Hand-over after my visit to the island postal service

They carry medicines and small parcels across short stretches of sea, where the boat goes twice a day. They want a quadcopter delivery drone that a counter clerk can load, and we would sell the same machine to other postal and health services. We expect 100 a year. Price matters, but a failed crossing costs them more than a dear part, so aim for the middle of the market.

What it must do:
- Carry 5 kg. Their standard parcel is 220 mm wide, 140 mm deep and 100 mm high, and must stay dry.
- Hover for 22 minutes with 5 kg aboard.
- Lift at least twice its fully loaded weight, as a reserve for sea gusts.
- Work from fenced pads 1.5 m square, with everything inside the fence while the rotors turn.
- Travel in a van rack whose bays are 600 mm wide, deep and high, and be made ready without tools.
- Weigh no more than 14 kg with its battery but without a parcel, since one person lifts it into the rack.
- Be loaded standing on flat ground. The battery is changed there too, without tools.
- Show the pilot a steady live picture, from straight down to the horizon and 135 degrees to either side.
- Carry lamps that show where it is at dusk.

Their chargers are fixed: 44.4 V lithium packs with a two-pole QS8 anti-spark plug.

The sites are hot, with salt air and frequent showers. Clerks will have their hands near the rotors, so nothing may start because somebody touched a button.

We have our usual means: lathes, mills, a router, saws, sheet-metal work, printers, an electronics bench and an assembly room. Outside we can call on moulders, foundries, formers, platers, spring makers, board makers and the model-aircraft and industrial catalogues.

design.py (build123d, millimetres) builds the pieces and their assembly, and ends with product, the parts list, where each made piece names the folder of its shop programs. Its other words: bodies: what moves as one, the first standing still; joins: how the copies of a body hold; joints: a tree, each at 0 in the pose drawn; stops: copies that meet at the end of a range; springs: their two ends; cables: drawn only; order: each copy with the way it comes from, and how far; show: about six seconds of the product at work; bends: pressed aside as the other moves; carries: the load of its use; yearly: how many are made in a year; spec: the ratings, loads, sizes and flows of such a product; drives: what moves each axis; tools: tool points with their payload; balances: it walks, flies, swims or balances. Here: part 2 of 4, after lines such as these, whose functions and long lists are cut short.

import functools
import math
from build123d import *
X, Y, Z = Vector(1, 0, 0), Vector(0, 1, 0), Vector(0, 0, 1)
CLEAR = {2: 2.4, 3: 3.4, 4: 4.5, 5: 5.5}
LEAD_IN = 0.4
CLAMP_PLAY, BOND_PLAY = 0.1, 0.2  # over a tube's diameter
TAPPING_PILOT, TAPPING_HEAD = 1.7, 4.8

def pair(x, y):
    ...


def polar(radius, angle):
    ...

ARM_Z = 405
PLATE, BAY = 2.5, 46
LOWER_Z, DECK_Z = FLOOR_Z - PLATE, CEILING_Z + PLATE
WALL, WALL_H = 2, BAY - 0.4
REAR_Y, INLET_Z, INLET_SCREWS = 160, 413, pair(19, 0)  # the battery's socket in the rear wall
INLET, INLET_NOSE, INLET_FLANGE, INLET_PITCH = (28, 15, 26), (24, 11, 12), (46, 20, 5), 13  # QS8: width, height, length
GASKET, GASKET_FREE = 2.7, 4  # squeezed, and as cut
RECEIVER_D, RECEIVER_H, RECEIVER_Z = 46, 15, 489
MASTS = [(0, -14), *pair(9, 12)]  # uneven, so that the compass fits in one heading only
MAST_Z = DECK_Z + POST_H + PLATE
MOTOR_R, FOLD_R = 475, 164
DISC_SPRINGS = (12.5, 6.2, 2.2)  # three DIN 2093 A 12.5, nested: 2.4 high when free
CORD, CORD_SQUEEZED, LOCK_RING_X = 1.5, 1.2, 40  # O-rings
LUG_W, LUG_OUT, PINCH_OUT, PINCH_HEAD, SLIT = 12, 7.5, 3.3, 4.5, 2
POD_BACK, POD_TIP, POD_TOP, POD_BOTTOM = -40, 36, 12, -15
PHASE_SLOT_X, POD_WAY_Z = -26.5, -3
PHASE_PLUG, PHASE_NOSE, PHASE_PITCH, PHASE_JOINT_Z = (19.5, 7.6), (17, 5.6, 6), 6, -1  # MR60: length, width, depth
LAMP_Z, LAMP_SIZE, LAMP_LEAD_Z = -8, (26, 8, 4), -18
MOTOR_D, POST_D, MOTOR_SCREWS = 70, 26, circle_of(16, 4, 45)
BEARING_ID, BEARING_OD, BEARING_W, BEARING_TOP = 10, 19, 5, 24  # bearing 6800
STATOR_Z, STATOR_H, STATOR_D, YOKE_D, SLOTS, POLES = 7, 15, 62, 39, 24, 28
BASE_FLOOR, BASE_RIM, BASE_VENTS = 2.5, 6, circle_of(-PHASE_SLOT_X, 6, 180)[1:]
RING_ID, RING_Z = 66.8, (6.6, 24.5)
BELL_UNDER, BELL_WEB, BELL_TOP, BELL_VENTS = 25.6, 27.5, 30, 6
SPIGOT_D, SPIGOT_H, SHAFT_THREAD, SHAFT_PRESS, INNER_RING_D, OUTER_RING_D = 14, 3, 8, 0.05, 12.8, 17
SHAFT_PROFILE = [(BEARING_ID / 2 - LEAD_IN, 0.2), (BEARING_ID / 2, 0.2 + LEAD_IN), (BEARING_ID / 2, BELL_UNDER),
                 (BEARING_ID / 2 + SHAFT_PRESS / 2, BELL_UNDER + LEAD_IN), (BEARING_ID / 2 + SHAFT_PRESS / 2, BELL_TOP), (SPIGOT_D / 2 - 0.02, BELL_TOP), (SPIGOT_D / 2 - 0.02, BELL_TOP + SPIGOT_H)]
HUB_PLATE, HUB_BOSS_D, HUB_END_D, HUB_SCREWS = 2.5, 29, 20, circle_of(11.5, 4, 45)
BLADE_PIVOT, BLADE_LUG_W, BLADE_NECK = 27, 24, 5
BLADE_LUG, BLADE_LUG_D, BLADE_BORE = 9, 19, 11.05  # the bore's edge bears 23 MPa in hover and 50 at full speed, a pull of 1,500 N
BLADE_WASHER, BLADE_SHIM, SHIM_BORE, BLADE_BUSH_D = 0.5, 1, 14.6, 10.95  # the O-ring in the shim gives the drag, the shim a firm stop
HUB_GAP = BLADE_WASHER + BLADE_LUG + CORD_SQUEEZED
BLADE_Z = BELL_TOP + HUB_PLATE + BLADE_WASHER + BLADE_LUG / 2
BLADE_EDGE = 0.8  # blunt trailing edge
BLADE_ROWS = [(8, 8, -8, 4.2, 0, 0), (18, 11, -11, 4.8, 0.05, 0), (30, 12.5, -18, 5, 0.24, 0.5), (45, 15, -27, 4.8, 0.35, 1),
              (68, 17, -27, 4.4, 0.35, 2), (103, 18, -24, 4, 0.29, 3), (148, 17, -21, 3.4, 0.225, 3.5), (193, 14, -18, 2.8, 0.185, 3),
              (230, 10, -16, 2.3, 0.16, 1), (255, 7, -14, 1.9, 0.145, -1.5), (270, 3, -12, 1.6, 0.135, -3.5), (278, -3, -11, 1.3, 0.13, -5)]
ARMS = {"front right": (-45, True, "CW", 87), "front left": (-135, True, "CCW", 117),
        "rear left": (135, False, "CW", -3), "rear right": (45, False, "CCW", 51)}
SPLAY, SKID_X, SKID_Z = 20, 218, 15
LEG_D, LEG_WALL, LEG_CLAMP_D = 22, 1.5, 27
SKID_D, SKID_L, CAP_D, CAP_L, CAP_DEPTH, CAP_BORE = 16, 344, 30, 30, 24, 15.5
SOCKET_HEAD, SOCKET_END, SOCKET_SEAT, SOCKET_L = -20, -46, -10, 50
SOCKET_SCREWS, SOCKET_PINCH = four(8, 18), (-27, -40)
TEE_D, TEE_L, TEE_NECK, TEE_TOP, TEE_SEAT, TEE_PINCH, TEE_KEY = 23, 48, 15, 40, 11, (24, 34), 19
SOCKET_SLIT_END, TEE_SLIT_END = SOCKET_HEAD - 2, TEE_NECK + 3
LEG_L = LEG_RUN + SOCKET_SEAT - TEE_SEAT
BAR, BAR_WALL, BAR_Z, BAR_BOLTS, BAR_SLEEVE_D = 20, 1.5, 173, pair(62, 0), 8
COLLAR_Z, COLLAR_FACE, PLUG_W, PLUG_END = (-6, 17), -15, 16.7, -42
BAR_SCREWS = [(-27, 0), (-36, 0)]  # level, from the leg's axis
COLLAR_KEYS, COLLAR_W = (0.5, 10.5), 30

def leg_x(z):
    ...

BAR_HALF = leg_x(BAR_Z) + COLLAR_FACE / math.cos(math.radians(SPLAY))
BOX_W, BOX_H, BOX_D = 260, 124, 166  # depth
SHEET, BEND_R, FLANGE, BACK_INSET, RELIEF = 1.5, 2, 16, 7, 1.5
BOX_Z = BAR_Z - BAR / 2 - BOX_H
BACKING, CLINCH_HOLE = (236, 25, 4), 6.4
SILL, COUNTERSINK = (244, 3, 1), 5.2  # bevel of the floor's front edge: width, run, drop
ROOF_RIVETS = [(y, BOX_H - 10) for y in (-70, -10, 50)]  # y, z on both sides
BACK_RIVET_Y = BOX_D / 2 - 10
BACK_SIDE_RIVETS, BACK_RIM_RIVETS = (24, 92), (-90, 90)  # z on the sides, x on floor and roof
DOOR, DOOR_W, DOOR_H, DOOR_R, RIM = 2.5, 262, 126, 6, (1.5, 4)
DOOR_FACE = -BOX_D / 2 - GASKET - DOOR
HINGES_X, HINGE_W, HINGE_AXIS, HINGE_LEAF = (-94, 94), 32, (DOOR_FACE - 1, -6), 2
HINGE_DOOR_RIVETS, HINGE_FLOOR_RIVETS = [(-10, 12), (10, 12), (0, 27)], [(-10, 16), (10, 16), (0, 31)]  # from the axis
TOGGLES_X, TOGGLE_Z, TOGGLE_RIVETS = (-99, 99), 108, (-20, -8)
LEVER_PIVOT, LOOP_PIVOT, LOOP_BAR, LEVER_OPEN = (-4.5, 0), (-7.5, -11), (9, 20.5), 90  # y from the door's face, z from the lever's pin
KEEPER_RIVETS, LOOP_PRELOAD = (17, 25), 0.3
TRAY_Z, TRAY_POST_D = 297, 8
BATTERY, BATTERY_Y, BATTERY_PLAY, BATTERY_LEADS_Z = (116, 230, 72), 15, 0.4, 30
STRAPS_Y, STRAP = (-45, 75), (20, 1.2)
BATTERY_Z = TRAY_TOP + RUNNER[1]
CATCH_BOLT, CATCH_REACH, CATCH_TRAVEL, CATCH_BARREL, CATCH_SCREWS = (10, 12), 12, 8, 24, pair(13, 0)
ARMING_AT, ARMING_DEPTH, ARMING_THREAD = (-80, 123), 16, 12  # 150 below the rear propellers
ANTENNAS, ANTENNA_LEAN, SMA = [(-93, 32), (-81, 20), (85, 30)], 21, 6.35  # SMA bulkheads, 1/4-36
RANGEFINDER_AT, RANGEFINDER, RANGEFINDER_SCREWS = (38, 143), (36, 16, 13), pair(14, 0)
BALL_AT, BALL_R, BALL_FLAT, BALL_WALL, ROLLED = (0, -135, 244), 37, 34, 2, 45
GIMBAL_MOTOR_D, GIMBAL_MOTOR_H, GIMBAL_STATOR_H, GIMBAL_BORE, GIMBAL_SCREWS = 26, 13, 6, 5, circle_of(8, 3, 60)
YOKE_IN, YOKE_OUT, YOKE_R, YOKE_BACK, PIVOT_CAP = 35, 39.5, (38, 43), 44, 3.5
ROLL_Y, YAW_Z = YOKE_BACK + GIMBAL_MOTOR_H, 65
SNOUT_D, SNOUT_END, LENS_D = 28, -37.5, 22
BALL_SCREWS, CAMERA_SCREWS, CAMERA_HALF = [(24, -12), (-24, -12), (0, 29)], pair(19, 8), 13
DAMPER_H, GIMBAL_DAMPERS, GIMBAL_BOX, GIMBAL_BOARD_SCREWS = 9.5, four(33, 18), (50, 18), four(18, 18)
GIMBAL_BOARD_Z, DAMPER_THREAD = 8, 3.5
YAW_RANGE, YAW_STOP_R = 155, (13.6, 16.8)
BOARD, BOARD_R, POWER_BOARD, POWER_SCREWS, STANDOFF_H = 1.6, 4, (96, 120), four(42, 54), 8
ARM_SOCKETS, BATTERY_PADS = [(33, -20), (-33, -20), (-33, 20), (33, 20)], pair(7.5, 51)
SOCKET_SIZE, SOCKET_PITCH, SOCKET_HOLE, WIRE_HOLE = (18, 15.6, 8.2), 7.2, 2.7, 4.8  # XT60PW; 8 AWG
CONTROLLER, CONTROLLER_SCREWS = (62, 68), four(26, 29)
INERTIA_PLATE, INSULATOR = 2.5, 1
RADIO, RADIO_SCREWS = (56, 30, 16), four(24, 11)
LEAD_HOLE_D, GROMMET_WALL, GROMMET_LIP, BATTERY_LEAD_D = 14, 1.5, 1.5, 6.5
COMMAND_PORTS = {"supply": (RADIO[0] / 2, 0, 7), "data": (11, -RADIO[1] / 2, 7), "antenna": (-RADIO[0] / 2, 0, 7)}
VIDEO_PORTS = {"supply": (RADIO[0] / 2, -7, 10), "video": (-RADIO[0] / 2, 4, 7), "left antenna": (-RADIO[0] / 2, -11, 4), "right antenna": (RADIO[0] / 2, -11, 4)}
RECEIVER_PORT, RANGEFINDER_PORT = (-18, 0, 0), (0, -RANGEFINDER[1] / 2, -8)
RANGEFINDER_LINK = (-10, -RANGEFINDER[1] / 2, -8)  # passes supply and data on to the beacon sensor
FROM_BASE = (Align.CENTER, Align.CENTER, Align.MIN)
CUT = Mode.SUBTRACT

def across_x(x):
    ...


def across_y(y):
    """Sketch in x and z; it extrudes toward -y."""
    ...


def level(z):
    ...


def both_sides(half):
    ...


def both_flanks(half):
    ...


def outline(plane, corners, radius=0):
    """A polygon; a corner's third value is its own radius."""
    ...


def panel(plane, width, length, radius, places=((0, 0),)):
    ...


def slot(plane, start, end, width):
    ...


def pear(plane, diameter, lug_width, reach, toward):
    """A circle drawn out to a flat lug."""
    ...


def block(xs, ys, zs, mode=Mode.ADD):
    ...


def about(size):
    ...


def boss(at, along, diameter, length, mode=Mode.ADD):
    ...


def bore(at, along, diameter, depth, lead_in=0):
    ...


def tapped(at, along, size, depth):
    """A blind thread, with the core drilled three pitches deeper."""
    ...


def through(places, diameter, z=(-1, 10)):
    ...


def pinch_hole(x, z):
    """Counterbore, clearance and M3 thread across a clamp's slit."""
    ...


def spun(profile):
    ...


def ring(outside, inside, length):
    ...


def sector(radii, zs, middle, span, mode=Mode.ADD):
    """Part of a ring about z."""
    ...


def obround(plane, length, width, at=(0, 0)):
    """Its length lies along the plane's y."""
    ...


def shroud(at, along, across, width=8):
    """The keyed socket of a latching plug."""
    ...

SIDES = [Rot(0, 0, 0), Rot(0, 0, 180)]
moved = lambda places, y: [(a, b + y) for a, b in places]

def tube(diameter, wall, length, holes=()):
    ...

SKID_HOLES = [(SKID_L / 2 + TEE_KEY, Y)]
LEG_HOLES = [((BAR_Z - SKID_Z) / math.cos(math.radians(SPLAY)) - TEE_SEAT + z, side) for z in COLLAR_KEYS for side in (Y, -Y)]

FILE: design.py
def make_motor_shaft():
    with BuildPart() as shaft:
        revolve(outline(Plane.XZ, [(0, SHAFT_PROFILE[0][1]), *SHAFT_PROFILE, (0, SHAFT_PROFILE[-1][1])]), Axis.Z)
        tapped((0, 0, SHAFT_PROFILE[0][1]), Z, 4, SHAFT_THREAD)
    return shaft.part


RINGS = {"Inner spacer": (INNER_RING_D, BEARING_ID + 0.1, BEARING_TOP - 2 * BEARING_W),  # outside, bore, length
         "Outer spacer": (BEARING_OD - 0.1, OUTER_RING_D, BEARING_TOP - 2 * BEARING_W),
         "Bell shim": (INNER_RING_D, BEARING_ID + 0.1, BELL_UNDER - BEARING_TOP),
         "Receiver mast": (7, CLEAR[3], RECEIVER_Z - MAST_Z),
         "Shaft washer": (INNER_RING_D, 4.3, 1.5),
         "Bar sleeve": (BAR_SLEEVE_D - 0.1, CLEAR[5], BAR - BAR_WALL),
         "Blade bush": (BLADE_BUSH_D, 4.1, HUB_GAP)}


def make_inner_spacer():
    return ring(*RINGS["Inner spacer"])


def make_outer_spacer():
    return ring(*RINGS["Outer spacer"])


def make_bell_shim():
    return ring(*RINGS["Bell shim"])


def make_shaft_washer():
    return ring(*RINGS["Shaft washer"])


def make_bar_sleeve():
    """Keeps the box's bolt from crushing the crossbar."""
    return ring(*RINGS["Bar sleeve"])


def make_blade_bush():
    return ring(*RINGS["Blade bush"])


def make_blade_washer():
    return ring(HUB_END_D, BLADE_BUSH_D + 0.25, BLADE_WASHER)


def make_blade_shim():
    """Lies round the O-ring, and takes the blade's lift once that has given 0.2."""
    return ring(HUB_END_D, SHIM_BORE, BLADE_SHIM)


def hub_plan():
    big, small = HUB_BOSS_D / 2, HUB_END_D / 2
    lean = math.degrees(math.acos((big - small) / BLADE_PIVOT))
    (a, b), (c, d) = polar(big, lean), polar(small, lean)
    with BuildSketch() as plan:
        with BuildLine():
            for s in (1, -1):
                ThreePointArc((-s * a, s * b), (0, s * big), (s * a, s * b))
                Line((s * a, s * b), (s * (BLADE_PIVOT + c), s * d))
                ThreePointArc((s * (BLADE_PIVOT + c), s * d), (s * (BLADE_PIVOT + small), 0), (s * (BLADE_PIVOT + c), -s * d))
                Line((s * (BLADE_PIVOT + c), -s * d), (s * a, -s * b))
        make_face()
    return plan.sketch


def make_propeller_hub():
    with BuildPart() as hub:
        extrude(hub_plan(), HUB_PLATE)
        boss((0, 0, 0), Z, HUB_BOSS_D, HUB_PLATE + HUB_GAP)
        through([(0, 0)], SPIGOT_D, (0, HUB_PLATE + HUB_GAP))
        through(HUB_SCREWS, 3.2, (0, HUB_PLATE + HUB_GAP))
        through(pair(BLADE_PIVOT, 0), 4.1)
    return hub.part


def make_propeller_strap():
    with BuildPart() as strap:
        extrude(hub_plan(), HUB_PLATE)
        through([(0, 0)], 10)
        through(HUB_SCREWS, 3.2)
        through(pair(BLADE_PIVOT, 0), 4.1)
    return strap.part


def mean_line(row, hand, share):
    """y and z of a blade section's cambered mean line, at that share of the chord behind the leading edge."""
    _, lead, trail, _, slope, rise = row
    y = lead + (trail - lead) * share
    return hand * y, rise + slope * y + min(0.16, slope) * (lead - trail) * share * (1 - share)


def aerofoil(row, hand):
    def flank(share, side):
        y, z = mean_line(row, hand, share)
        return y, z + side * ((row[3] - 0.4 * BLADE_EDGE) * 1.3 * math.sqrt(share) * (1 - share) + BLADE_EDGE / 2 * share)

    shares = (0.02, 0.08, 0.2, 0.4, 0.6, 0.8, 1)
    with BuildSketch(across_x(row[0])) as section:
        with BuildLine():
            skin = [flank(s, 1) for s in shares[::-1]] + [flank(0, 0)] + [flank(s, -1) for s in shares]
            add(Edge.make_spline([Vector(p) for p in skin], parameters=[-math.sqrt(s) for s in shares[::-1]] + [0] + [math.sqrt(s) for s in shares]))
            Line(skin[-1], skin[0])
        make_face()
    return section.sketch


@functools.cache
def blade(hand):
    with BuildPart() as part:
        loft([aerofoil(row, hand) for row in BLADE_ROWS])
        extrude(slot(Plane.XY, (0, 0), (9, 0), BLADE_LUG_W), BLADE_NECK / 2, both=True)
        for side in (1, -1):
            with Locations(Plane((0, 0, side * BLADE_NECK / 2), z_dir=Z * side)):
                Cone(BLADE_LUG_D / 2, BLADE_LUG_D / 2 - 0.5, (BLADE_LUG - BLADE_NECK) / 2, align=FROM_BASE)
        through([(0, 0)], BLADE_BORE, about(BLADE_LUG))
    return part.part


def make_blade_ccw():
    return blade(1)


def make_blade_cw():
    return blade(-1)


# ---------------------------------------------------------------- landing gear

LEG_LUG, LEG_PINCH = LEG_D / 2 + LUG_OUT, LEG_D / 2 + PINCH_OUT
LEVEL_ON_LEG = Plane(Rot(0, SPLAY, 0))


def make_leg_socket():
    with BuildPart() as socket:
        extrude(outline(level(SOCKET_HEAD), both_flanks([(-LEG_LUG, SOCKET_L / 2), (15, SOCKET_L / 2)]), 8), 30)
        split(bisect_by=LEVEL_ON_LEG, keep=Keep.BOTTOM)
        extrude(pear(level(SOCKET_END), LEG_CLAMP_D, LUG_W, LEG_LUG, 180), SOCKET_HEAD - SOCKET_END)
        bore((0, 0, SOCKET_END), Z, LEG_D + CLAMP_PLAY, SOCKET_SEAT - SOCKET_END, LEAD_IN)
        extrude(slot(across_x(0), (0, SOCKET_END - 2), (0, SOCKET_SLIT_END), SLIT), -30, mode=CUT)
        for z in SOCKET_PINCH:
            pinch_hole(-LEG_PINCH, z)
        for x, y in SOCKET_SCREWS:
            tapped(LEVEL_ON_LEG.from_local_coords((x, y, 0)), -LEVEL_ON_LEG.z_dir, 4, 8.5)
    return socket.part


def make_tee():
    with BuildPart() as tee:
        boss((0, -TEE_L / 2, 0), Y, TEE_D, TEE_L)
        extrude(outline(across_y(LEG_CLAMP_D / 2), [(-LEG_LUG, TEE_NECK), (-LEG_LUG, TEE_NECK - 4), polar(TEE_D / 2, 207), polar(TEE_D / 2, -12),
                                                    (LEG_CLAMP_D / 2, TEE_NECK - 6), (LEG_CLAMP_D / 2, TEE_NECK)]), LEG_CLAMP_D)
        extrude(pear(level(TEE_NECK), LEG_CLAMP_D, LUG_W, LEG_LUG, 180), TEE_TOP - TEE_NECK)
        bore((0, 0, TEE_TOP), -Z, LEG_D + CLAMP_PLAY, TEE_TOP - TEE_SEAT, LEAD_IN)
        bore((0, TEE_L / 2, 0), -Y, SKID_D + BOND_PLAY, TEE_L, LEAD_IN)
        extrude(slot(across_x(0), (0, TEE_TOP + 2), (0, TEE_SLIT_END), SLIT), -30, mode=CUT)
        for z in TEE_PINCH:
            pinch_hole(-LEG_PINCH, z)
        bore((0, TEE_KEY, 0), -X, 3, TEE_D)
    return tee.part


def make_leg():
    return tube(LEG_D, LEG_WALL, LEG_L, LEG_HOLES)


def make_skid():
    return tube(SKID_D, LEG_WALL, SKID_L, SKID_HOLES)


def make_skid_cap():
    with BuildPart() as cap:
        revolve(outline(Plane.XZ, [(CAP_BORE / 2, 0), (CAP_D / 2 - 2, 0, 1), (CAP_D / 2, 9, 10), (CAP_D / 2, CAP_L, 6), (0, CAP_L),
                                   (0, CAP_DEPTH), (CAP_BORE / 2, CAP_DEPTH)]), Axis.Z)
    return cap.part


def make_bar_clamp():
    low, high = COLLAR_Z
    on_bar = lambda x, z: tuple(Vector(x, z).rotate(Axis.Z, -SPLAY))[:2]
    with BuildPart() as clamp:
        extrude(outline(level(low), both_flanks([(COLLAR_FACE, BAR / 2), (-5.5, COLLAR_W / 2, 10), (6, COLLAR_W / 2, 10), (LEG_LUG, LUG_W / 2)])), high - low)
        with BuildSketch(across_y(PLUG_W / 2)):
            add(outline(Plane.XY, [on_bar(-12, -PLUG_W / 2), (*on_bar(PLUG_END, -PLUG_W / 2), 2), (*on_bar(PLUG_END, PLUG_W / 2), 2), on_bar(-14, PLUG_W / 2)]))
            for z, out in ((0.6, -10), (12, 10)):  # cutter reliefs, so that the bar butts on the collar
                add(slot(Plane.XY, (COLLAR_FACE - 2.2, z), (COLLAR_FACE - 2.2, z + out), 4.4), mode=CUT)
        extrude(amount=PLUG_W)
        bore((0, 0, high), -Z, LEG_D + CLAMP_PLAY, high - low, LEAD_IN)
        block((0, 30), about(SLIT), COLLAR_Z, CUT)
        pinch_hole(LEG_PINCH, (low + high) / 2)
        for x, z in BAR_SCREWS:
            bore((on_bar(x, z)[0], -BAR, on_bar(x, z)[1]), Y, 3, 2 * BAR)
        for z in COLLAR_KEYS:
            bore((0, -COLLAR_W / 2, z), Y, 3, COLLAR_W)
    return clamp.part


CROSSBAR_SCREWS = [(s * (leg_x(BAR_Z) + x), z) for s in (1, -1) for x, z in BAR_SCREWS]


def make_crossbar():
    mitre = BAR / 2 * math.tan(math.radians(SPLAY))
    with BuildPart() as bar:
        extrude(outline(across_y(BAR / 2), both_sides([(BAR_HALF + mitre, -BAR / 2), (BAR_HALF - mitre, BAR / 2)])), BAR)
        block(about(400), about(BAR - 2 * BAR_WALL), about(BAR - 2 * BAR_WALL), CUT)
        through(BAR_BOLTS, CLEAR[5], about(BAR))
        through(BAR_BOLTS, BAR_SLEEVE_D, (0, BAR))
        for x, z in CROSSBAR_SCREWS:
            bore((x, 0, z), -Y, CLEAR[3], BAR)
    return bar.part


# ---------------------------------------------------------------- parcel box

RIVET_HOLE = 3.2
INNER_W, SHELL_H = BOX_W - 2 * SHEET, BOX_H - 2
FLOOR_RIVETS = [(x + a, HINGE_AXIS[0] + b) for x in HINGES_X for a, b in HINGE_FLOOR_RIVETS]
KEEPER_HOLES = [(x, DOOR_FACE + y) for x in TOGGLES_X for y in KEEPER_RIVETS]
RIM_RIVETS = [(x, BACK_RIVET_Y) for x in BACK_RIM_RIVETS]
SIDE_RIVETS = [(BACK_RIVET_Y, z) for z in BACK_SIDE_RIVETS]
DOOR_HINGE_RIVETS = [(x + a, HINGE_AXIS[1] + b) for x in HINGES_X for a, b in HINGE_DOOR_RIVETS]
DOOR_TOGGLE_RIVETS = [(x, TOGGLE_Z + z) for x in TOGGLES_X for z in TOGGLE_RIVETS]


def channel(plane, width, legs):
    """A sheet bent to a U, its web's outer face on the sketch's x axis."""
    half = width / 2
    return outline(plane, [(-half, legs), (-half, 0, BEND_R + SHEET), (half, 0, BEND_R + SHEET), (half, legs),
                           (half - SHEET, legs), (half - SHEET, SHEET, BEND_R), (SHEET - half, SHEET, BEND_R), (SHEET - half, legs)])


def side_holes(places):
    for y, z in places:
        bore((-BOX_W, y, z), X, RIVET_HOLE, 2 * BOX_W)


def make_box_shell():
    with BuildPart() as shell:
        extrude(channel(across_y(0), BOX_W, SHELL_H), BOX_D / 2, both=True)
        side_holes(ROOF_RIVETS + SIDE_RIVETS)
        through(FLOOR_RIVETS + RIM_RIVETS, RIVET_HOLE)
        with Locations(*[(x, y, SHEET) for x, y in FLOOR_RIVETS]):
            CounterSinkHole(RIVET_HOLE / 2, COUNTERSINK / 2, SHEET, 90)
        width, run, drop = SILL
        extrude(outline(across_x(0), [(-BOX_D / 2, SHEET - drop), (-BOX_D / 2, SHEET), (run - BOX_D / 2, SHEET)]), width / 2, both=True, mode=CUT)
    return shell.part


def make_box_roof():
    with BuildPart() as roof:
        extrude(channel(Plane((0, 0, BOX_H), x_dir=X, z_dir=Y), INNER_W, FLANGE), BOX_D / 2, both=True)
        side_holes(ROOF_RIVETS)
        through(KEEPER_HOLES + RIM_RIVETS, RIVET_HOLE, (BOX_H - 2, BOX_H))
        through(BAR_BOLTS, CLEAR[5], (BOX_H - 2, BOX_H))
    return roof.part


BACK_SIDE_SPAN = (SHEET + BACK_INSET, BOX_H - FLANGE - 1)


def back_corner(tip_x, side_z, tip_z, up):
    """Fills a corner between two flanges, in x and z; the relief slits beside it are shut with sealant that isn't drawn."""
    bend, flange_x = BEND_R + SHEET, INNER_W / 2 - BACK_INSET
    web_x, web_z = INNER_W / 2 - bend, BOX_H / 2 + up * (BOX_H / 2 - SHEET - bend)
    return [(flange_x - 1, side_z - up), (web_x, side_z - up), (web_x, side_z + up * RELIEF), (tip_x, side_z + up * RELIEF), (tip_x, tip_z - up * 1.6),
            (tip_x - 1.6, tip_z), (flange_x + RELIEF, tip_z), (flange_x + RELIEF, web_z), (flange_x - 1, web_z)]


BACK_CORNERS = [[(s * x, z) for x, z in corner] for s in (1, -1) for corner in (
    back_corner(INNER_W / 2 - 0.4, BACK_SIDE_SPAN[0], SHEET + 0.4, -1), back_corner(INNER_W / 2 - SHEET - 0.4, BACK_SIDE_SPAN[1], BOX_H - SHEET - 0.4, 1))]


def make_box_back():
    with BuildPart() as back:
        extrude(channel(Plane((0, BOX_D / 2, BACK_SIDE_SPAN[1]), x_dir=X, z_dir=-Z), INNER_W, FLANGE), BACK_SIDE_SPAN[1] - BACK_SIDE_SPAN[0])
        extrude(channel(Plane((0, BOX_D / 2, BOX_H / 2), x_dir=Z, z_dir=X), BOX_H - 2 * SHEET, FLANGE), INNER_W / 2 - BACK_INSET, both=True)
        for corner in BACK_CORNERS:
            extrude(outline(across_y(BOX_D / 2), corner), SHEET)
        side_holes(SIDE_RIVETS)
        through(RIM_RIVETS, RIVET_HOLE, (0, BOX_H))
    return back.part


def make_backing_bar():
    with BuildPart() as bar:
        block(about(BACKING[0]), about(BACKING[1]), (0, BACKING[2]))
        through(BAR_BOLTS, CLINCH_HOLE)
    return bar.part


def make_door():
    """Flat in x and y, its back on z = 0."""
    with BuildPart() as door:
        extrude(panel(Plane.XY, DOOR_W, DOOR_H, DOOR_R), DOOR)
        through(moved(DOOR_HINGE_RIVETS + DOOR_TOGGLE_RIVETS, -BOX_H / 2), RIVET_HOLE)
    return door.part


RIM_GAP = 1


def make_door_rim():
    thick, wide = RIM
    with BuildPart() as rim:
        extrude(panel(Plane.XY, DOOR_W + 2 * thick, DOOR_H + 2 * thick, DOOR_R + thick), wide / 2, both=True)
        extrude(panel(Plane.XY, DOOR_W, DOOR_H, DOOR_R), wide / 2, both=True, mode=CUT)
        block(about(RIM_GAP), (-DOOR_H, 0), about(wide), CUT)
    return rim.part


def make_door_gasket():
    with BuildPart() as gasket:
        extrude(panel(Plane.XY, DOOR_W - 1, DOOR_H - 1, DOOR_R - 1), GASKET_FREE)
        extrude(panel(Plane.XY, DOOR_W - 17, DOOR_H - 12, 2, [(0, -2.5)]), GASKET_FREE, mode=CUT)
    return gasket.part


# ---------------------------------------------------------------- ball camera

# Faces of the three motors: z from the fixed part to the moving part, x along the cable's groove
YAW_FACE, YAW_OUT = Plane((0, 0, YAW_Z), Y, -Z), Plane((0, 0, YAW_Z - GIMBAL_MOTOR_H), Y, -Z)
ROLL_FACE, ROLL_OUT = Plane((0, ROLL_Y, 0), Z, -Y), Plane((0, YOKE_BACK, 0), X, -Y)
PITCH_FACE, PITCH_OUT = Plane((YOKE_IN, 0, 0), Y, -X), Plane((YOKE_IN - GIMBAL_MOTOR_H, 0, 0), Y, -X)
IDLER_FACE = Plane((-YOKE_IN, 0, 0), Y, X)
CAP_SEAT, GROOVE, GROOVE_HALF, IDLER_SEAT = 1, 2.6, 1.8, 11.05


def motor_holes(face, side, grip, size=CLEAR[2]):
    """Three counterbored screw holes, in what lies on that side of a motor's face."""
    for x, y in GIMBAL_SCREWS:
        bore(face.from_local_coords((x, y, 0)), face.z_dir * side, size, grip)
        bore(face.from_local_coords((x, y, side * grip)), face.z_dir * side, 4.4, 12)


def make_gimbal_base():
    """z from the yaw motor's face."""
    size, high = GIMBAL_BOX
    with BuildPart() as base:
        extrude(panel(Plane.XY, size, size, 5), high)
        for x, y in GIMBAL_DAMPERS:
            extrude(slot(Plane.XY, (x / 2, y), (x, y), 11), 3)
        extrude(panel(level(WALL), size - 2 * WALL, size - 2 * WALL, 3), high, mode=CUT)
        for x, y in GIMBAL_BOARD_SCREWS:
            boss((x, y, 0), Z, 6, GIMBAL_BOARD_Z)
            bore((x, y, GIMBAL_BOARD_Z), -Z, TAPPING_PILOT, GIMBAL_BOARD_Z)
        sector(YAW_STOP_R, (1.5 - GIMBAL_MOTOR_H, 0), -90, 180 - YAW_RANGE)  # yaw stop
        through(GIMBAL_DAMPERS, CLEAR[3])
        through([(0, 0)], GIMBAL_BORE + 3)
        through([tuple(YAW_FACE.from_local_coords((x, y, 0)))[:2] for x, y in GIMBAL_SCREWS], CLEAR[2])
        block(about(size + 2), about(14), (GIMBAL_BOARD_Z + 2, high), CUT)  # the leads leave at both sides
    return base.part


def make_gimbal_lid():
    size, high = GIMBAL_BOX
    drop = high - GIMBAL_BOARD_Z - BOARD
    with BuildPart() as lid:
        extrude(panel(Plane.XY, size, size, 5), WALL)
        for x, y in GIMBAL_BOARD_SCREWS:
            boss((x, y, 0), -Z, 6, drop)
        through(GIMBAL_BOARD_SCREWS, 2.6, (-drop, WALL))
    return lid.part


def make_gimbal_arm():
    """From the yaw motor, behind the ball, to the roll motor."""
    top, back, thick = YAW_OUT.origin.Z, ROLL_Y, 5
    with BuildPart() as arm:
        extrude(outline(across_x(0), [(0, top - 7), (back, top - 7, 26), (back, 0), (back + thick, 0), (back + thick, top - 2, 26 + thick), (0, top - 2)]), 13.5, both=True)
        boss((0, back, 0), Y, GIMBAL_MOTOR_D + 2, thick)
        revolve(outline(Plane.XZ, [(0, BALL_R + 2), (9, BALL_R + 2), (9.5, top - 9), (14, top - 6), (14, top), (0, top)]), Axis.Z)
        sector(YAW_STOP_R, (top - 3, top + 5), 90, 180 - YAW_RANGE)  # meets the base's stop
        extrude(outline(across_x(0), [(0, top - 8), (back - 1, top - 8, 25), (back - 1, -2), (back + GROOVE, -2), (back + GROOVE, top - 7 + GROOVE, 26 + GROOVE),
                                      (0, top - 7 + GROOVE)]), GROOVE_HALF, both=True, mode=CUT)
        bore((0, 0, top), -Z, GIMBAL_BORE + 2, 8)
        bore((0, back, 0), Y, GIMBAL_BORE + 2, GROOVE)
        motor_holes(YAW_OUT, 1, 3)
        motor_holes(ROLL_FACE, -1, 3)
    return arm.part


def make_yoke():
    inner, outer = YOKE_R
    half = GIMBAL_MOTOR_D / 2

    def fork(radius, side):
        with BuildSketch() as plan:
            Circle(radius)
            Rectangle(2 * side, 2 * radius, mode=Mode.INTERSECT)
            Rectangle(2 * side, radius, align=(Align.CENTER, Align.MAX))
        return plan.sketch

    with BuildPart() as yoke:
        extrude(fork(outer, YOKE_OUT), half, both=True)
        boss((0, inner - 3, 0), Y, GIMBAL_MOTOR_D - 1, YOKE_BACK - inner + 3)
        extrude(fork(inner, YOKE_IN), half, both=True, mode=CUT)
        extrude(slot(across_x(0), (0, 0), (2 * outer, 0), 2 * half), outer, both=True, mode=Mode.INTERSECT)
        with BuildPart(mode=CUT):
            extrude(fork(inner + GROOVE, YOKE_IN + GROOVE), GROOVE_HALF, both=True)
            block((-2, 50), (-2, 50), about(10), Mode.INTERSECT)
        bore((0, YOKE_BACK, 0), -Y, GIMBAL_BORE + 2, 10)
        bore(IDLER_FACE.origin, -X, 7.2, 10)
        motor_holes(ROLL_OUT, 1, 3)
        for x, y in GIMBAL_SCREWS:
            bore(PITCH_FACE.from_local_coords((x, y, 0)), X, CLEAR[2], 10)
            bore(IDLER_FACE.from_local_coords((x, y, 0)), -X, 3, 10)  # heat-set inserts M2
    return yoke.part


def ball_half(side):
    """The shell on one side of the seam, with its lens snout and screw bosses; the lens looks along -z."""
    with BuildPart() as half:
        Sphere(BALL_R, rotation=(0, 90, 0))
        boss((0, 0, 0), -Z, SNOUT_D, -SNOUT_END)
        block((0, side * BALL_FLAT), about(100), about(100), Mode.INTERSECT)
        with BuildPart(mode=CUT):
            Sphere(BALL_R - BALL_WALL, rotation=(0, 90, 0))
            block((-side, side * (BALL_FLAT - BALL_WALL)), about(100), about(100), Mode.INTERSECT)
            for y, z in BALL_SCREWS:
                bore((-40, y, z), X, 7.5, 80)
            if side > 0:
                bore((PITCH_OUT.origin.X - WALL, 0, 0), X, GIMBAL_MOTOR_D + 5, 20)
                for y, z in CAMERA_SCREWS:
                    bore((CAMERA_HALF, y, z), X, 6, 30)
            else:
                bore((-BALL_FLAT + 6.5, 0, 0), -X, 16, 10)
        bore((0, 0, SNOUT_END), Z, LENS_D + 1, 10)
    return half.part


def make_ball_motor_half():
    with BuildPart() as half:
        add(ball_half(1))
        bore(PITCH_OUT.origin, X, GIMBAL_MOTOR_D + 1.4, 20)
        bore(PITCH_OUT.origin, -X, GIMBAL_BORE, WALL)
        for x, y in GIMBAL_SCREWS:
            bore(PITCH_OUT.from_local_coords((x, y, 0)), -X, CLEAR[2], WALL)
        for y, z in BALL_SCREWS:
            bore((0, y, z), X, TAPPING_PILOT, 7.5)
        for y, z in CAMERA_SCREWS:
            bore((CAMERA_HALF, y, z), X, TAPPING_PILOT, 6)
    return half.part


def make_ball_idler_half():
    with BuildPart() as half:
        add(ball_half(-1))
        bore((-BALL_FLAT, 0, 0), X, IDLER_SEAT, 5, LEAD_IN)  # bearing 685
        bore((-BALL_FLAT, 0, 0), X, 8.5, 10)
        for y, z in BALL_SCREWS:
            bore((0, y, z), -X, 2.6, 3)
            bore((-3, y, z), -X, TAPPING_HEAD, 40)
    return half.part


CAP_PROFILE = [(GIMBAL_MOTOR_D / 2, 0), (GIMBAL_MOTOR_D / 2, PIVOT_CAP - 0.8), (GIMBAL_MOTOR_D / 2 - 0.8, PIVOT_CAP)]
PIVOT_PROFILE = [(2.5 - 0.3, BALL_FLAT - 5 - YOKE_OUT), (2.495, BALL_FLAT - 4.7 - YOKE_OUT), (2.495, BALL_FLAT - YOKE_OUT), (3.45, BALL_FLAT - YOKE_OUT), (3.45, 0)]


def pivot_cap(profile):
    with BuildPart() as cap:
        revolve(outline(Plane.XZ, [(0, profile[0][1]), *profile, (0, PIVOT_CAP)]), Axis.Z)
        places = [(x, -y) for x, y in GIMBAL_SCREWS]
        through(places, CLEAR[2], (0, PIVOT_CAP))
        through(places, 4.5, (CAP_SEAT, PIVOT_CAP))
    return cap.part


def make_motor_cap():
    return pivot_cap(CAP_PROFILE)


def make_idler_cap():
    return pivot_cap(PIVOT_PROFILE + CAP_PROFILE)


BEZEL_BACK, WINDOW = -35, 1
BEZEL_OUTSIDE = [(17.5, 0), (17.5, 4.2), (16.7, 5)]
BEZEL_INSIDE = [(SNOUT_D / 2 + 0.2, 0), (SNOUT_D / 2 + 0.2, BEZEL_BACK - SNOUT_END + WINDOW), (LENS_D / 2, BEZEL_BACK - SNOUT_END + WINDOW), (LENS_D / 2, 5)]


def make_lens_bezel():
    return spun(BEZEL_OUTSIDE + BEZEL_INSIDE[::-1])


# ---------------------------------------------------------------- circuit boards

def board(size, holes):
    with BuildPart() as part:
        extrude(panel(Plane.XY, *size, BOARD_R), BOARD)
        through(holes, 3.2)
    return part.part


def make_power_board():
    with BuildPart() as part:
        add(board(POWER_BOARD, POWER_SCREWS))
        through(BATTERY_PADS, WIRE_HOLE)
        through([(x, y + side * SOCKET_PITCH / 2) for x, y in ARM_SOCKETS for side in (1, -1)], SOCKET_HOLE)
    return part.part


def make_flight_controller():
    return board(CONTROLLER, CONTROLLER_SCREWS)


def under_controller(thickness):
    with BuildPart() as part:
        extrude(panel(Plane.XY, *CONTROLLER, BOARD_R), thickness)
        through(CONTROLLER_SCREWS, CLEAR[3])
    return part.part


def make_inertia_plate():
    """With it the flight controller weighs 115 g, and rings at 30 Hz on its dampers: half the rotors' speed in hover."""
    return under_controller(INERTIA_PLATE)


def make_controller_insulator():
    return under_controller(INSULATOR)


# ---------------------------------------------------------------- bought units

def make_motor_stator():
    with BuildPart() as stator:
        with BuildSketch(level(STATOR_Z)):
            Circle(STATOR_D / 2)
            Circle(STATOR_D / 2 - 1.2, mode=CUT)
            with PolarLocations(STATOR_D / 2, SLOTS, 180 / SLOTS):
                Rectangle(4, 1.6, mode=CUT)
            with PolarLocations(STATOR_D / 2 - 0.5, SLOTS):
                Rectangle(12, 2.8, align=(Align.MAX, Align.CENTER))
            Circle(YOKE_D / 2)
            Circle(POST_D / 2 + 0.03, mode=CUT)
        extrude(amount=STATOR_H)
    return stator.part


def make_motor_winding():
    middle = STATOR_Z + STATOR_H / 2
    with BuildPart() as coil:
        loft([panel(across_x(r), wide, STATOR_H + 4.6, wide / 2 - 0.3, [(0, middle)]) for r, wide in ((20.2, 4.9), (29.2, 7))])
        block((20, 30), about(2.8), (STATOR_Z, STATOR_Z + STATOR_H), CUT)
    with BuildPart() as winding:
        with PolarLocations(0, SLOTS):
            add(coil.part)
        with Locations((0, 0, STATOR_Z - 2.8)):
            add(ring(44, 41.4, 1.4))  # the links from coil to coil
    return winding.part


def make_motor_rotor():
    with BuildPart() as rotor:
        boss((0, 0, RING_Z[0]), Z, MOTOR_D, RING_Z[1] - RING_Z[0])
        through([(0, 0)], RING_ID, RING_Z)
        with BuildSketch(level(STATOR_Z)):
            with PolarLocations(STATOR_D / 2 + 0.4, POLES):
                Rectangle(2.4, 5.6, align=(Align.MIN, Align.CENTER))
        extrude(amount=STATOR_H)
    return rotor.part


ESC = (-33, 19, 27)  # from x, to x, width


def make_speed_controller():
    back, front, width = ESC
    with BuildPart() as unit:
        block((back, front), about(width), (0, 2))
        with Locations(*[(x, y, 2) for x in (-14, -2, 10) for y in (-7, 7)]):
            Box(9, 10, 2, align=FROM_BASE)
        block((back, front), about(width), (4, 4 + BOARD))
        for y in (-7, 7):
            boss((-4, y, 9.5), X, 8.2, 20)
        block((-16, -8), about(8), (4 + BOARD, 7))
        mouth = PHASE_JOINT_Z - POD_BOTTOM
        extrude(obround(level(4 + BOARD), *PHASE_PLUG, (PHASE_SLOT_X, 0)), mouth - 4 - BOARD)
        extrude(obround(level(mouth), *PHASE_NOSE[:2], (PHASE_SLOT_X, 0)), -PHASE_NOSE[2] - 0.5, mode=CUT)
    return unit.part


def make_phase_plug():
    """Bonded in the motor's base; it meets the speed controller's socket as the pod's lid goes on."""
    (length, width, depth), shoulder = PHASE_NOSE, PHASE_JOINT_Z - POD_TOP + 0.3
    with BuildPart() as plug:
        extrude(obround(level(shoulder), *PHASE_PLUG, (PHASE_SLOT_X, 0)), BASE_FLOOR - shoulder)
        extrude(obround(level(shoulder), length + PLUG_GRIP, width + PLUG_GRIP, (PHASE_SLOT_X, 0)), -depth)
        chamfer(plug.edges().group_by(Axis.Z)[0], 0.8)
        through([(PHASE_SLOT_X, k * PHASE_PITCH) for k in (-1, 0, 1)], 3.6, (BASE_FLOOR - 4, BASE_FLOOR))
    return plug.part


def make_lamp():
    length, width, depth = LAMP_SIZE
    with BuildPart() as lamp:
        extrude(slot(Plane.XY, *pair((length - width) / 2, 0), width), depth + 1)
        fillet(lamp.edges().group_by(Axis.Z)[-1], 1)
        with Locations((LAMP_LEAD_Z - LAMP_Z, 0, -3)):  # its socket
            Box(2.6, 3.6, 3, align=FROM_BASE)
            Box(2.2, 2.8, 3, align=FROM_BASE, mode=CUT)
    return lamp.part


def make_battery():
    width, length, high = BATTERY
    with BuildPart() as pack:
        extrude(panel(across_y(0), width, high, 4, [(0, high / 2)]), length / 2, both=True)
        for x, _ in pair(INLET_PITCH / 2, 0):
            boss((x, length / 2, BATTERY_LEADS_Z), Y, BATTERY_LEAD_D + 4, 6)
        extrude(panel(level(high - 16), 90, 52, 8, [(0, length / 2)]), 6)  # handle
        block(about(74), (length / 2, length / 2 + 20), (high - 16, high - 10), CUT)
    return pack.part


PLUG_GRIP = 0.04


def inlet_key(grip=0):
    """The battery plug's nose, with two corners cut off so that it fits one way round."""
    x, y = (INLET_NOSE[0] + grip) / 2, INLET_NOSE[1] / 2
    return outline(Plane.XY, both_flanks([(-x, y), (x - 3, y), (x, y - 3)]))


def make_battery_socket():
    """z = 0 bears on the inside of the rear wall."""
    with BuildPart() as socket:
        extrude(panel(Plane.XY, *INLET[:2], 3), -INLET[2])
        extrude(panel(Plane.XY, *INLET_FLANGE[:2], 3), -INLET_FLANGE[2])
        extrude(inlet_key(), -INLET_NOSE[2], mode=CUT)
        through(INLET_SCREWS, 3, (-INLET_FLANGE[2], 0))
    return socket.part


def make_battery_plug():
    """On the battery's own leads: it comes away with the battery."""
    with BuildPart() as plug:
        extrude(inlet_key(PLUG_GRIP), -INLET_NOSE[2])
        extrude(panel(Plane.XY, *INLET[:2], 3), INLET[2])
        for z in (14, 19, 24):
            extrude(panel(level(z), INLET[0] + 2, INLET[1] + 2, 4), 2)
    return plug.part


def make_battery_strap():
    """Slackened in its buckle, it stays threaded while the battery is changed."""
    wide, thick = STRAP
    half, top = BATTERY[0] / 2, BATTERY_Z + BATTERY[2] - TRAY_Z
    with BuildPart() as strap:
        extrude(outline(across_y(0), both_sides([(half + thick, -thick, thick), (half + thick, top + thick, 4 + thick)])), wide / 2, both=True)
        extrude(outline(across_y(0), both_sides([(half, 0), (half, top, 4)])), wide / 2, both=True, mode=CUT)
        extrude(panel(across_x(half + thick), wide + 6, 12, 3, [(0, top / 2)]), 2.5)
    return strap.part

def make_battery_catch():
    """Under the tray, z = 0 on its flange."""
    with BuildPart() as catch:
        extrude(panel(Plane.XY, 36, 18, 3), -7)
        extrude(panel(Plane.XY, 16, 18, 3), -CATCH_BARREL)
        extrude(panel(Plane.XY, CATCH_BOLT[0] + 0.2, CATCH_BOLT[1] + 0.2, 2.1), -2 * CATCH_TRAVEL, mode=CUT)
        through([(0, 0)], 5.2, (-CATCH_BARREL, 0))
        through(CATCH_SCREWS, 3, (-7, 0))
    return catch.part


def make_catch_bolt():
    """The battery rides over its bevel, and it springs up behind; its knob draws it down."""
    half = CATCH_BOLT[1] / 2
    with BuildPart() as bolt:
        extrude(panel(level(-CATCH_TRAVEL), *CATCH_BOLT, 2), CATCH_TRAVEL + CATCH_REACH)
        extrude(outline(across_x(0), [(1 - half, CATCH_REACH), (half, CATCH_REACH), (half, CATCH_REACH - CATCH_TRAVEL + 0.5)]), half, both=True, mode=CUT)
        boss((0, 0, 0), -Z, 5, CATCH_BARREL)
        revolve(outline(Plane.XZ, [(0, -CATCH_BARREL), (5, -CATCH_BARREL), (5, -CATCH_BARREL - 9, 2), (10, -CATCH_BARREL - 11, 1), (10, -CATCH_BARREL - 16, 2),
                                   (0, -CATCH_BARREL - 16)]), Axis.Z)
    return bolt.part


XT60_KEY = [(-6.2, 1.2), (4.2, 1.2), (6.2, 3), (6.2, 5.2), (4.2, 7), (-6.2, 7)]


def make_arm_socket():
    length, width, high = SOCKET_SIZE
    with BuildPart() as socket:
        block((-2.5, length - 2.5), about(width), (0, high))
        extrude(outline(across_x(length - 2.5), XT60_KEY), -7, mode=CUT)
    return socket.part


def make_arm_plug():
    length, width, high = SOCKET_SIZE
    with BuildPart() as plug:
        block((length - 2.5, length + 10), about(width), (0, high))
        extrude(outline(across_x(length - 2.5), [(y * (1 + PLUG_GRIP / 12.4), z) for y, z in XT60_KEY]), -7)
    return plug.part


def radio(ports):
    with BuildPart() as unit:
        extrude(panel(Plane.XY, *RADIO[:2], 2), RADIO[2])
        for x in range(-20, 21, 5):
            block((x - 1.2, x + 1.2), about(RADIO[1]), (RADIO[2] - 3, RADIO[2]), CUT)
        through(RADIO_SCREWS, 3, (0, 7))
        for name, at in ports.items():
            out = X * math.copysign(1, at[0]) if abs(at[0]) == RADIO[0] / 2 else -Y
            if "antenna" in name:  # MMCX jack
                boss(at, out, 4, 4)
                bore(at, out, 2.4, 4)
            else:
                shroud(at, out, Z.cross(out))
    return unit.part


def make_command_radio():
    return radio(COMMAND_PORTS)


def make_video_radio():
    return radio(VIDEO_PORTS)


def make_receiver():
    with BuildPart() as receiver:
        revolve(outline(Plane.XZ, [(0, 0), (RECEIVER_D / 2, 0), (RECEIVER_D / 2, RECEIVER_H - 4, 2), (7, RECEIVER_H, 10), (4, RECEIVER_H + 2, 2),
                                   (0, RECEIVER_H + 2)]), Axis.Z)
        through(MASTS, 3, (0, 8))
        shroud(RECEIVER_PORT, -Z, Y, 10)
    return receiver.part


def make_rangefinder():
    with BuildPart() as unit:
        extrude(panel(Plane.XY, *RANGEFINDER[:2], 3), -RANGEFINDER[2])
        through(RANGEFINDER_SCREWS, 3, (-7, 0))
        through(pair(5.5, 0), 9, (-RANGEFINDER[2], 2 - RANGEFINDER[2]))
        shroud(RANGEFINDER_PORT, -Y, X)
        shroud(RANGEFINDER_LINK, -Y, X)
    return unit.part


def make_beacon_sensor():
    with BuildPart() as unit:
        extrude(panel(Plane.XY, *RANGEFINDER[:2], 3), -RANGEFINDER[2])
        through(RANGEFINDER_SCREWS, 3, (-7, 0))
        through([(0, 0)], 10, (-RANGEFINDER[2], 2 - RANGEFINDER[2]))
        shroud(RANGEFINDER_PORT, -Y, X)
    return unit.part


def antenna(neck, whip, diameter, lean=0):
    """Hangs from z = 0; its SMA stud points up, and it bends at a knuckle."""
    knuckle, way = Vector(0, 0, -14), -Z.rotate(Axis.Y, -lean)
    with BuildPart() as part:
        with BuildPart():
            boss(knuckle + way * neck, way, diameter, whip)
            fillet(edges().filter_by(GeomType.CIRCLE), diameter / 2 - 2)
        boss((0, 0, 0), Z, SMA, 8)
        boss((0, 0, 0), -Z, 10, 12)
        with Locations(knuckle):
            Sphere(5.6)
        boss(knuckle, way, 9, neck + 5)
    return part.part


def make_video_antenna():
    return antenna(20, 92, 15)


def make_leaning_antenna():
    return antenna(22, 92, 15, ANTENNA_LEAN)


def make_command_antenna():
    return antenna(6, 66, 10)


def make_damper():
    with BuildPart() as damper:
        revolve(outline(Plane.XZ, [(1.5, 0), (4.5, 0), (4.5, 1.5), (3.6, DAMPER_H / 2, 4), (4.5, DAMPER_H - 1.5), (4.5, DAMPER_H), (1.5, DAMPER_H),
                                   (1.5, DAMPER_H - DAMPER_THREAD), (0, DAMPER_H - DAMPER_THREAD), (0, DAMPER_THREAD), (1.5, DAMPER_THREAD)]), Axis.Z)
    return damper.part


def make_grommet():
    """Lines a hole in a plate that lies on z = 0."""
    with BuildPart() as grommet:
        boss((0, 0, 0), Z, LEAD_HOLE_D, PLATE)
        for z in (-GROMMET_LIP, PLATE):
            boss((0, 0, z), Z, LEAD_HOLE_D + 2 * GROMMET_LIP, GROMMET_LIP)
        bore((0, 0, -GROMMET_LIP), Z, LEAD_HOLE_D - 2 * GROMMET_WALL, PLATE + 2 * GROMMET_LIP)
    return grommet.part


def make_standoff():
    with BuildPart() as standoff:
        with BuildSketch():
            RegularPolygon(2.75, 6, major_radius=False)
            Circle(1.5, mode=CUT)
        extrude(amount=STANDOFF_H)
    return standoff.part


def make_gimbal_stator():
    with BuildPart() as stator:
        boss((0, 0, 0), Z, GIMBAL_MOTOR_D, GIMBAL_STATOR_H)
        boss((0, 0, 0), Z, 10, GIMBAL_MOTOR_H - 1)
        through([(0, 0)], GIMBAL_BORE, (0, GIMBAL_MOTOR_H))
        through(GIMBAL_SCREWS, 2, (0, 4))
    return stator.part


def make_gimbal_rotor():
    """z = 0 is its outer face."""
    with BuildPart() as rotor:
        boss((0, 0, 0), -Z, GIMBAL_MOTOR_D, GIMBAL_MOTOR_H - GIMBAL_STATOR_H - 0.3)
        through([(0, 0)], 10.05, (-GIMBAL_MOTOR_H, -0.95))
        through([(0, 0)], GIMBAL_BORE, (-1, 0))
        through(GIMBAL_SCREWS, 2, (-4, 0))
    return rotor.part


def make_gimbal_board():
    with BuildPart() as unit:
        extrude(panel(Plane.XY, 43, 43, 3), BOARD)
        block(about(10), about(10), (BOARD, BOARD + 1.5))
        for y in (-14, 14):
            block(about(16), (y - 3, y + 3), (BOARD, BOARD + 1))
        for x in (-18, 18):
            block((x - 2, x + 2), about(12), (BOARD, BOARD + 4))
        through(GIMBAL_BOARD_SCREWS, 2.6)
    return unit.part


def make_camera_module():
    with BuildPart() as camera:
        block(about(2 * CAMERA_HALF), about(30), (-8, 22))
        boss((0, 0, -8), -Z, LENS_D, 27)
        bore((0, 0, -35), Z, LENS_D - 5, 1.5)
        extrude(slot(across_x(CAMERA_HALF), *CAMERA_SCREWS, 7), -2)
        for y, z in CAMERA_SCREWS:
            bore((CAMERA_HALF, y, z), -X, 2.4, 2)
    return camera.part


def make_camera_window():
    with BuildPart() as window:
        boss((0, 0, 0), Z, SNOUT_D - 2, WINDOW)
    return window.part


def make_hinge_leaf():
    """The leaf on the door; the pin lies along x."""
    half, thick = HINGE_W / 2, HINGE_LEAF
    with BuildPart() as leaf:
        extrude(outline(across_y(thick / 2), both_sides([(half, 0), (half, 37, half - 0.5)])), thick)
        boss((-half, 0, 0), X, 7, HINGE_W)
        bore((-6.2, 0, 0), X, 7.6, 12.4)
        boss((-half, 0, 0), X, 3, HINGE_W)
        for x, z in HINGE_DOOR_RIVETS:
            bore((x, -2, z), Y, RIVET_HOLE, 4)
    return leaf.part


def make_hinge_base():
    """The leaf under the box, with the lug that stops the door when it lies level."""
    half, thick, floor = HINGE_W / 2, HINGE_LEAF, -HINGE_AXIS[1]
    with BuildPart() as base:
        extrude(outline(level(floor - thick), both_sides([(half, 9), (half, 40, half - 0.5)])), thick)
        extrude(outline(across_x(0), [(-8, -thick / 2), (-8, -3.2), (2, -3.2), (13, floor - 1), (10, floor - 1), (2, -thick / 2)]), 6, both=True)
        boss((-6, 0, 0), X, 7, 12)
        bore((-6, 0, 0), X, 3.1, 12)
        through(HINGE_FLOOR_RIVETS, RIVET_HOLE, (floor - thick, floor))
    return base.part


def make_toggle_base():
    """y from the door's face, z from the lever's pin."""
    with BuildPart() as base:
        block(about(13), (-1, 0), (-25, 9))
        for x in (-6.5, 5.5):
            extrude(outline(across_x(x), [(0, -4), (LEVER_PIVOT[0] - 2.5, -4, 2), (LEVER_PIVOT[0] - 2.5, 2.5, 2), (0, 2.5)]), 1)
        boss((-8, *LEVER_PIVOT), X, 2.5, 16)
        for z in TOGGLE_RIVETS:
            bore((0, -1, z), Y, RIVET_HOLE, 1)
    return base.part


def make_toggle_lever():
    web = LEVER_PIVOT[0] - 4.5
    tail = (-LEVER_PIVOT[0] - 1 + 4.5 * math.cos(math.radians(LEVER_OPEN))) / math.sin(math.radians(LEVER_OPEN))
    with BuildPart() as lever:
        extrude(outline(across_x(0), [(web, tail), (web - 1, tail), (web - 1, -34, 4), (web - 4, -42), (web - 3, -42.5), (web + 1, -33), (0, -27), (0, -22),
                                      (-2, -14), (-2, 1, 1.5), (web, 3.5)]), 8, both=True)
        extrude(outline(across_y(0), both_sides([(8, 10), (8, -42.5, 5)])), 20, mode=Mode.INTERSECT)
        for y, z in ((web - 2, -37), (web - 3, -39.5)):  # grip ribs
            boss((-5, y, z), X, 1.2, 10)
        block(about(13.6), (web, 1), (-31, 10), CUT)
        bore((-8, *LEVER_PIVOT), X, 2.6, 16)
        bore((-8, *LOOP_PIVOT), X, 2.1, 16)
    return lever.part


def make_toggle_loop():
    """Spring wire, bent back over the door's top edge."""
    (y0, z0), (y1, z1), half, knee = LOOP_PIVOT, LOOP_BAR, 10.5, (-3, 19.5)
    with BuildPart() as loop:
        with BuildLine() as path:
            FilletPolyline((5, y0, z0), (half, y0, z0), (half, *knee), (half, y1, z1), (-half, y1, z1), (-half, *knee), (-half, y0, z0), (-5, y0, z0), radius=2)
        with BuildSketch(Plane((5, y0, z0), z_dir=X)):
            Circle(1)
        sweep(path=path.line)
    return loop.part


def make_toggle_keeper():
    (y, z), roof = (at + LOOP_PRELOAD for at in LOOP_BAR), BOX_H - TOGGLE_Z
    with BuildPart() as keeper:
        extrude(outline(across_x(0), [(y - 3.5, roof), (y + 21, roof), (y + 21, roof + SHEET), (y + 3, roof + SHEET), (y + 3, z - 1), (y - 1, z - 1),
                                      (y - 1, z + 2), (y - 0.5, z + 3.5), (y - 1.3, z + 3.7), (y - 3.5, z - 0.5, 3)]), 7.5, both=True)
        through([(0, at) for at in KEEPER_RIVETS], RIVET_HOLE, (roof, roof + SHEET))
    return keeper.part


def make_arming_button():
    with BuildPart() as button:
        boss((0, 0, 0), -Z, ARMING_THREAD, ARMING_DEPTH - 4)
        block(about(7), about(1), (-ARMING_DEPTH, 0))
        boss((0, 0, 0), Z, 15, 1.5)
        boss((0, 0, 0), Z, 9, 3)
    return button.part


# ---------------------------------------------------------------- standard parts

@functools.cache
def screw(standard, size, length):
    head, high, key = {"ISO4762": {2: (3.8, 2, 1.5), 3: (5.5, 3, 2.5), 4: (7, 4, 3)},
                       "ISO7380": {3: (5.7, 1.65, 2), 4: (7.6, 2.2, 2.5), 5: (9.5, 2.75, 3)},
                       "ISO4026": {3: (0, 0, 1.5)}, "TAPPING": {2.2: (4.2, 1.8, 1.3), 2.9: (5.5, 2.4, 1.8)}}[standard][size]
    r, tip = size / 2, 0.12 * size
    point = [(0.2, -length), (r, 0.8 * size - length)] if standard == "TAPPING" else [(r - tip, -length), (r, tip - length)]
    crown = {"ISO4762": [(head / 2, 0), (head / 2, 0.9 * high), (0.45 * head, high)], "ISO4026": []}.get(
        standard, [(head / 2, 0), (head / 2, 0.15 * high), (0.42 * head, 0.55 * high), (0.25 * head, high)])
    with BuildPart() as part:
        revolve(outline(Plane.XZ, [(0, -length), *point, (r, 0), *crown, (0, high)]), Axis.Z)
        with BuildSketch(level(high)):
            RegularPolygon(key / 2, 6, major_radius=False)
        extrude(amount=-(0.55 * high or 2), mode=CUT)
    return part.part


@functools.cache
def nut(size, flats, body, high):
    with BuildPart() as part:
        with BuildSketch():
            RegularPolygon(flats / 2, 6, major_radius=False)
        extrude(amount=body)
        boss((0, 0, 0), Z, 0.92 * flats, high)
        through([(0, 0)], size, (0, high))
    return part.part


@functools.cache
def rivet(grip):
    return spun([(0, -grip - 1.8), (1.8, -grip - 1.2), (2.6, -grip), (1.5, -grip), (1.5, 0), (2.6, 0), (1.8, 1.2), (0, 1.8)])


def insert(size, length):
    return spun([(size / 2, 0), (size / 2 + 0.5, 0), (size / 2 + 0.5, -length), (size / 2, -length)])


def o_ring(bore_d):
    with BuildPart() as part:
        Torus((bore_d + CORD) / 2, CORD / 2)
    return part.part


def make_disc_springs():
    """The nested stack as one, pressed nearly flat."""
    outside, inside, high = DISC_SPRINGS
    return spun([(outside / 2, 0), (outside / 2 - 0.5, 0), (inside / 2, 0.1), (inside / 2, high), (inside / 2 + 0.5, high), (outside / 2, high - 0.1)])


def make_floor_rivet():
    """Its countersunk head lies flush in the box's floor, at z = 0."""
    grip = SHEET + HINGE_LEAF
    return spun([(0, -grip - 1.8), (1.8, -grip - 1.2), (2.6, -grip), (1.5, -grip), (1.5, 1.5 - COUNTERSINK / 2), (COUNTERSINK / 2, 0), (0, 0)])


def make_box_nut():
    return spun([(2.5, -0.9), (CLINCH_HOLE / 2, -0.9), (CLINCH_HOLE / 2, 0), (4.35, 0), (4.35, 2), (2.5, 2)])


def make_latch_pin():
    return spun([(0, 0), (1.2, 0), (1.5, 0.3), (1.5, 15.7), (1.2, 16), (0, 16)])


# ---------------------------------------------------------------- where the copies sit

FLIP = Rot(180, 0, 0)
PODS = [Pos(0, 0, ARM_Z) * Rot(0, 0, a) * Pos(MOTOR_R, 0, 0) * Rot(180 * hangs, 0, 0) for a, hangs, *_ in ARMS.values()]
MOTORS = [pod * Pos(0, 0, POD_TOP) for pod in PODS]
ROTORS = [motor * Rot(0, 0, (a - blades) if hangs else (blades - a)) for motor, (a, hangs, _, blades) in zip(MOTORS, ARMS.values())]
PIVOTS = [side * Pos(BLADE_PIVOT, 0, BLADE_Z) for side in SIDES]
HUB_Z, STRAP_Z = BELL_TOP, BELL_TOP + HUB_PLATE + HUB_GAP
ON_LEG = lambda z: [side * Pos(leg_x(z), 0, z) * Rot(0, -SPLAY, 0) for side in SIDES]
SOCKETS, COLLARS, TEES = ON_LEG(LOWER_Z), ON_LEG(BAR_Z), ON_LEG(SKID_Z)
BOX = Pos(0, 0, BOX_Z)
HINGES = [BOX * Pos(x, *HINGE_AXIS) for x in HINGES_X]
TOGGLES = [BOX * Pos(x, DOOR_FACE, TOGGLE_Z) for x in TOGGLES_X]
GIMBAL = Pos(*BALL_AT)
BALL = GIMBAL * Rot(0, -ROLLED, 0)
GIMBAL_BASE = GIMBAL * Pos(0, 0, YAW_Z)
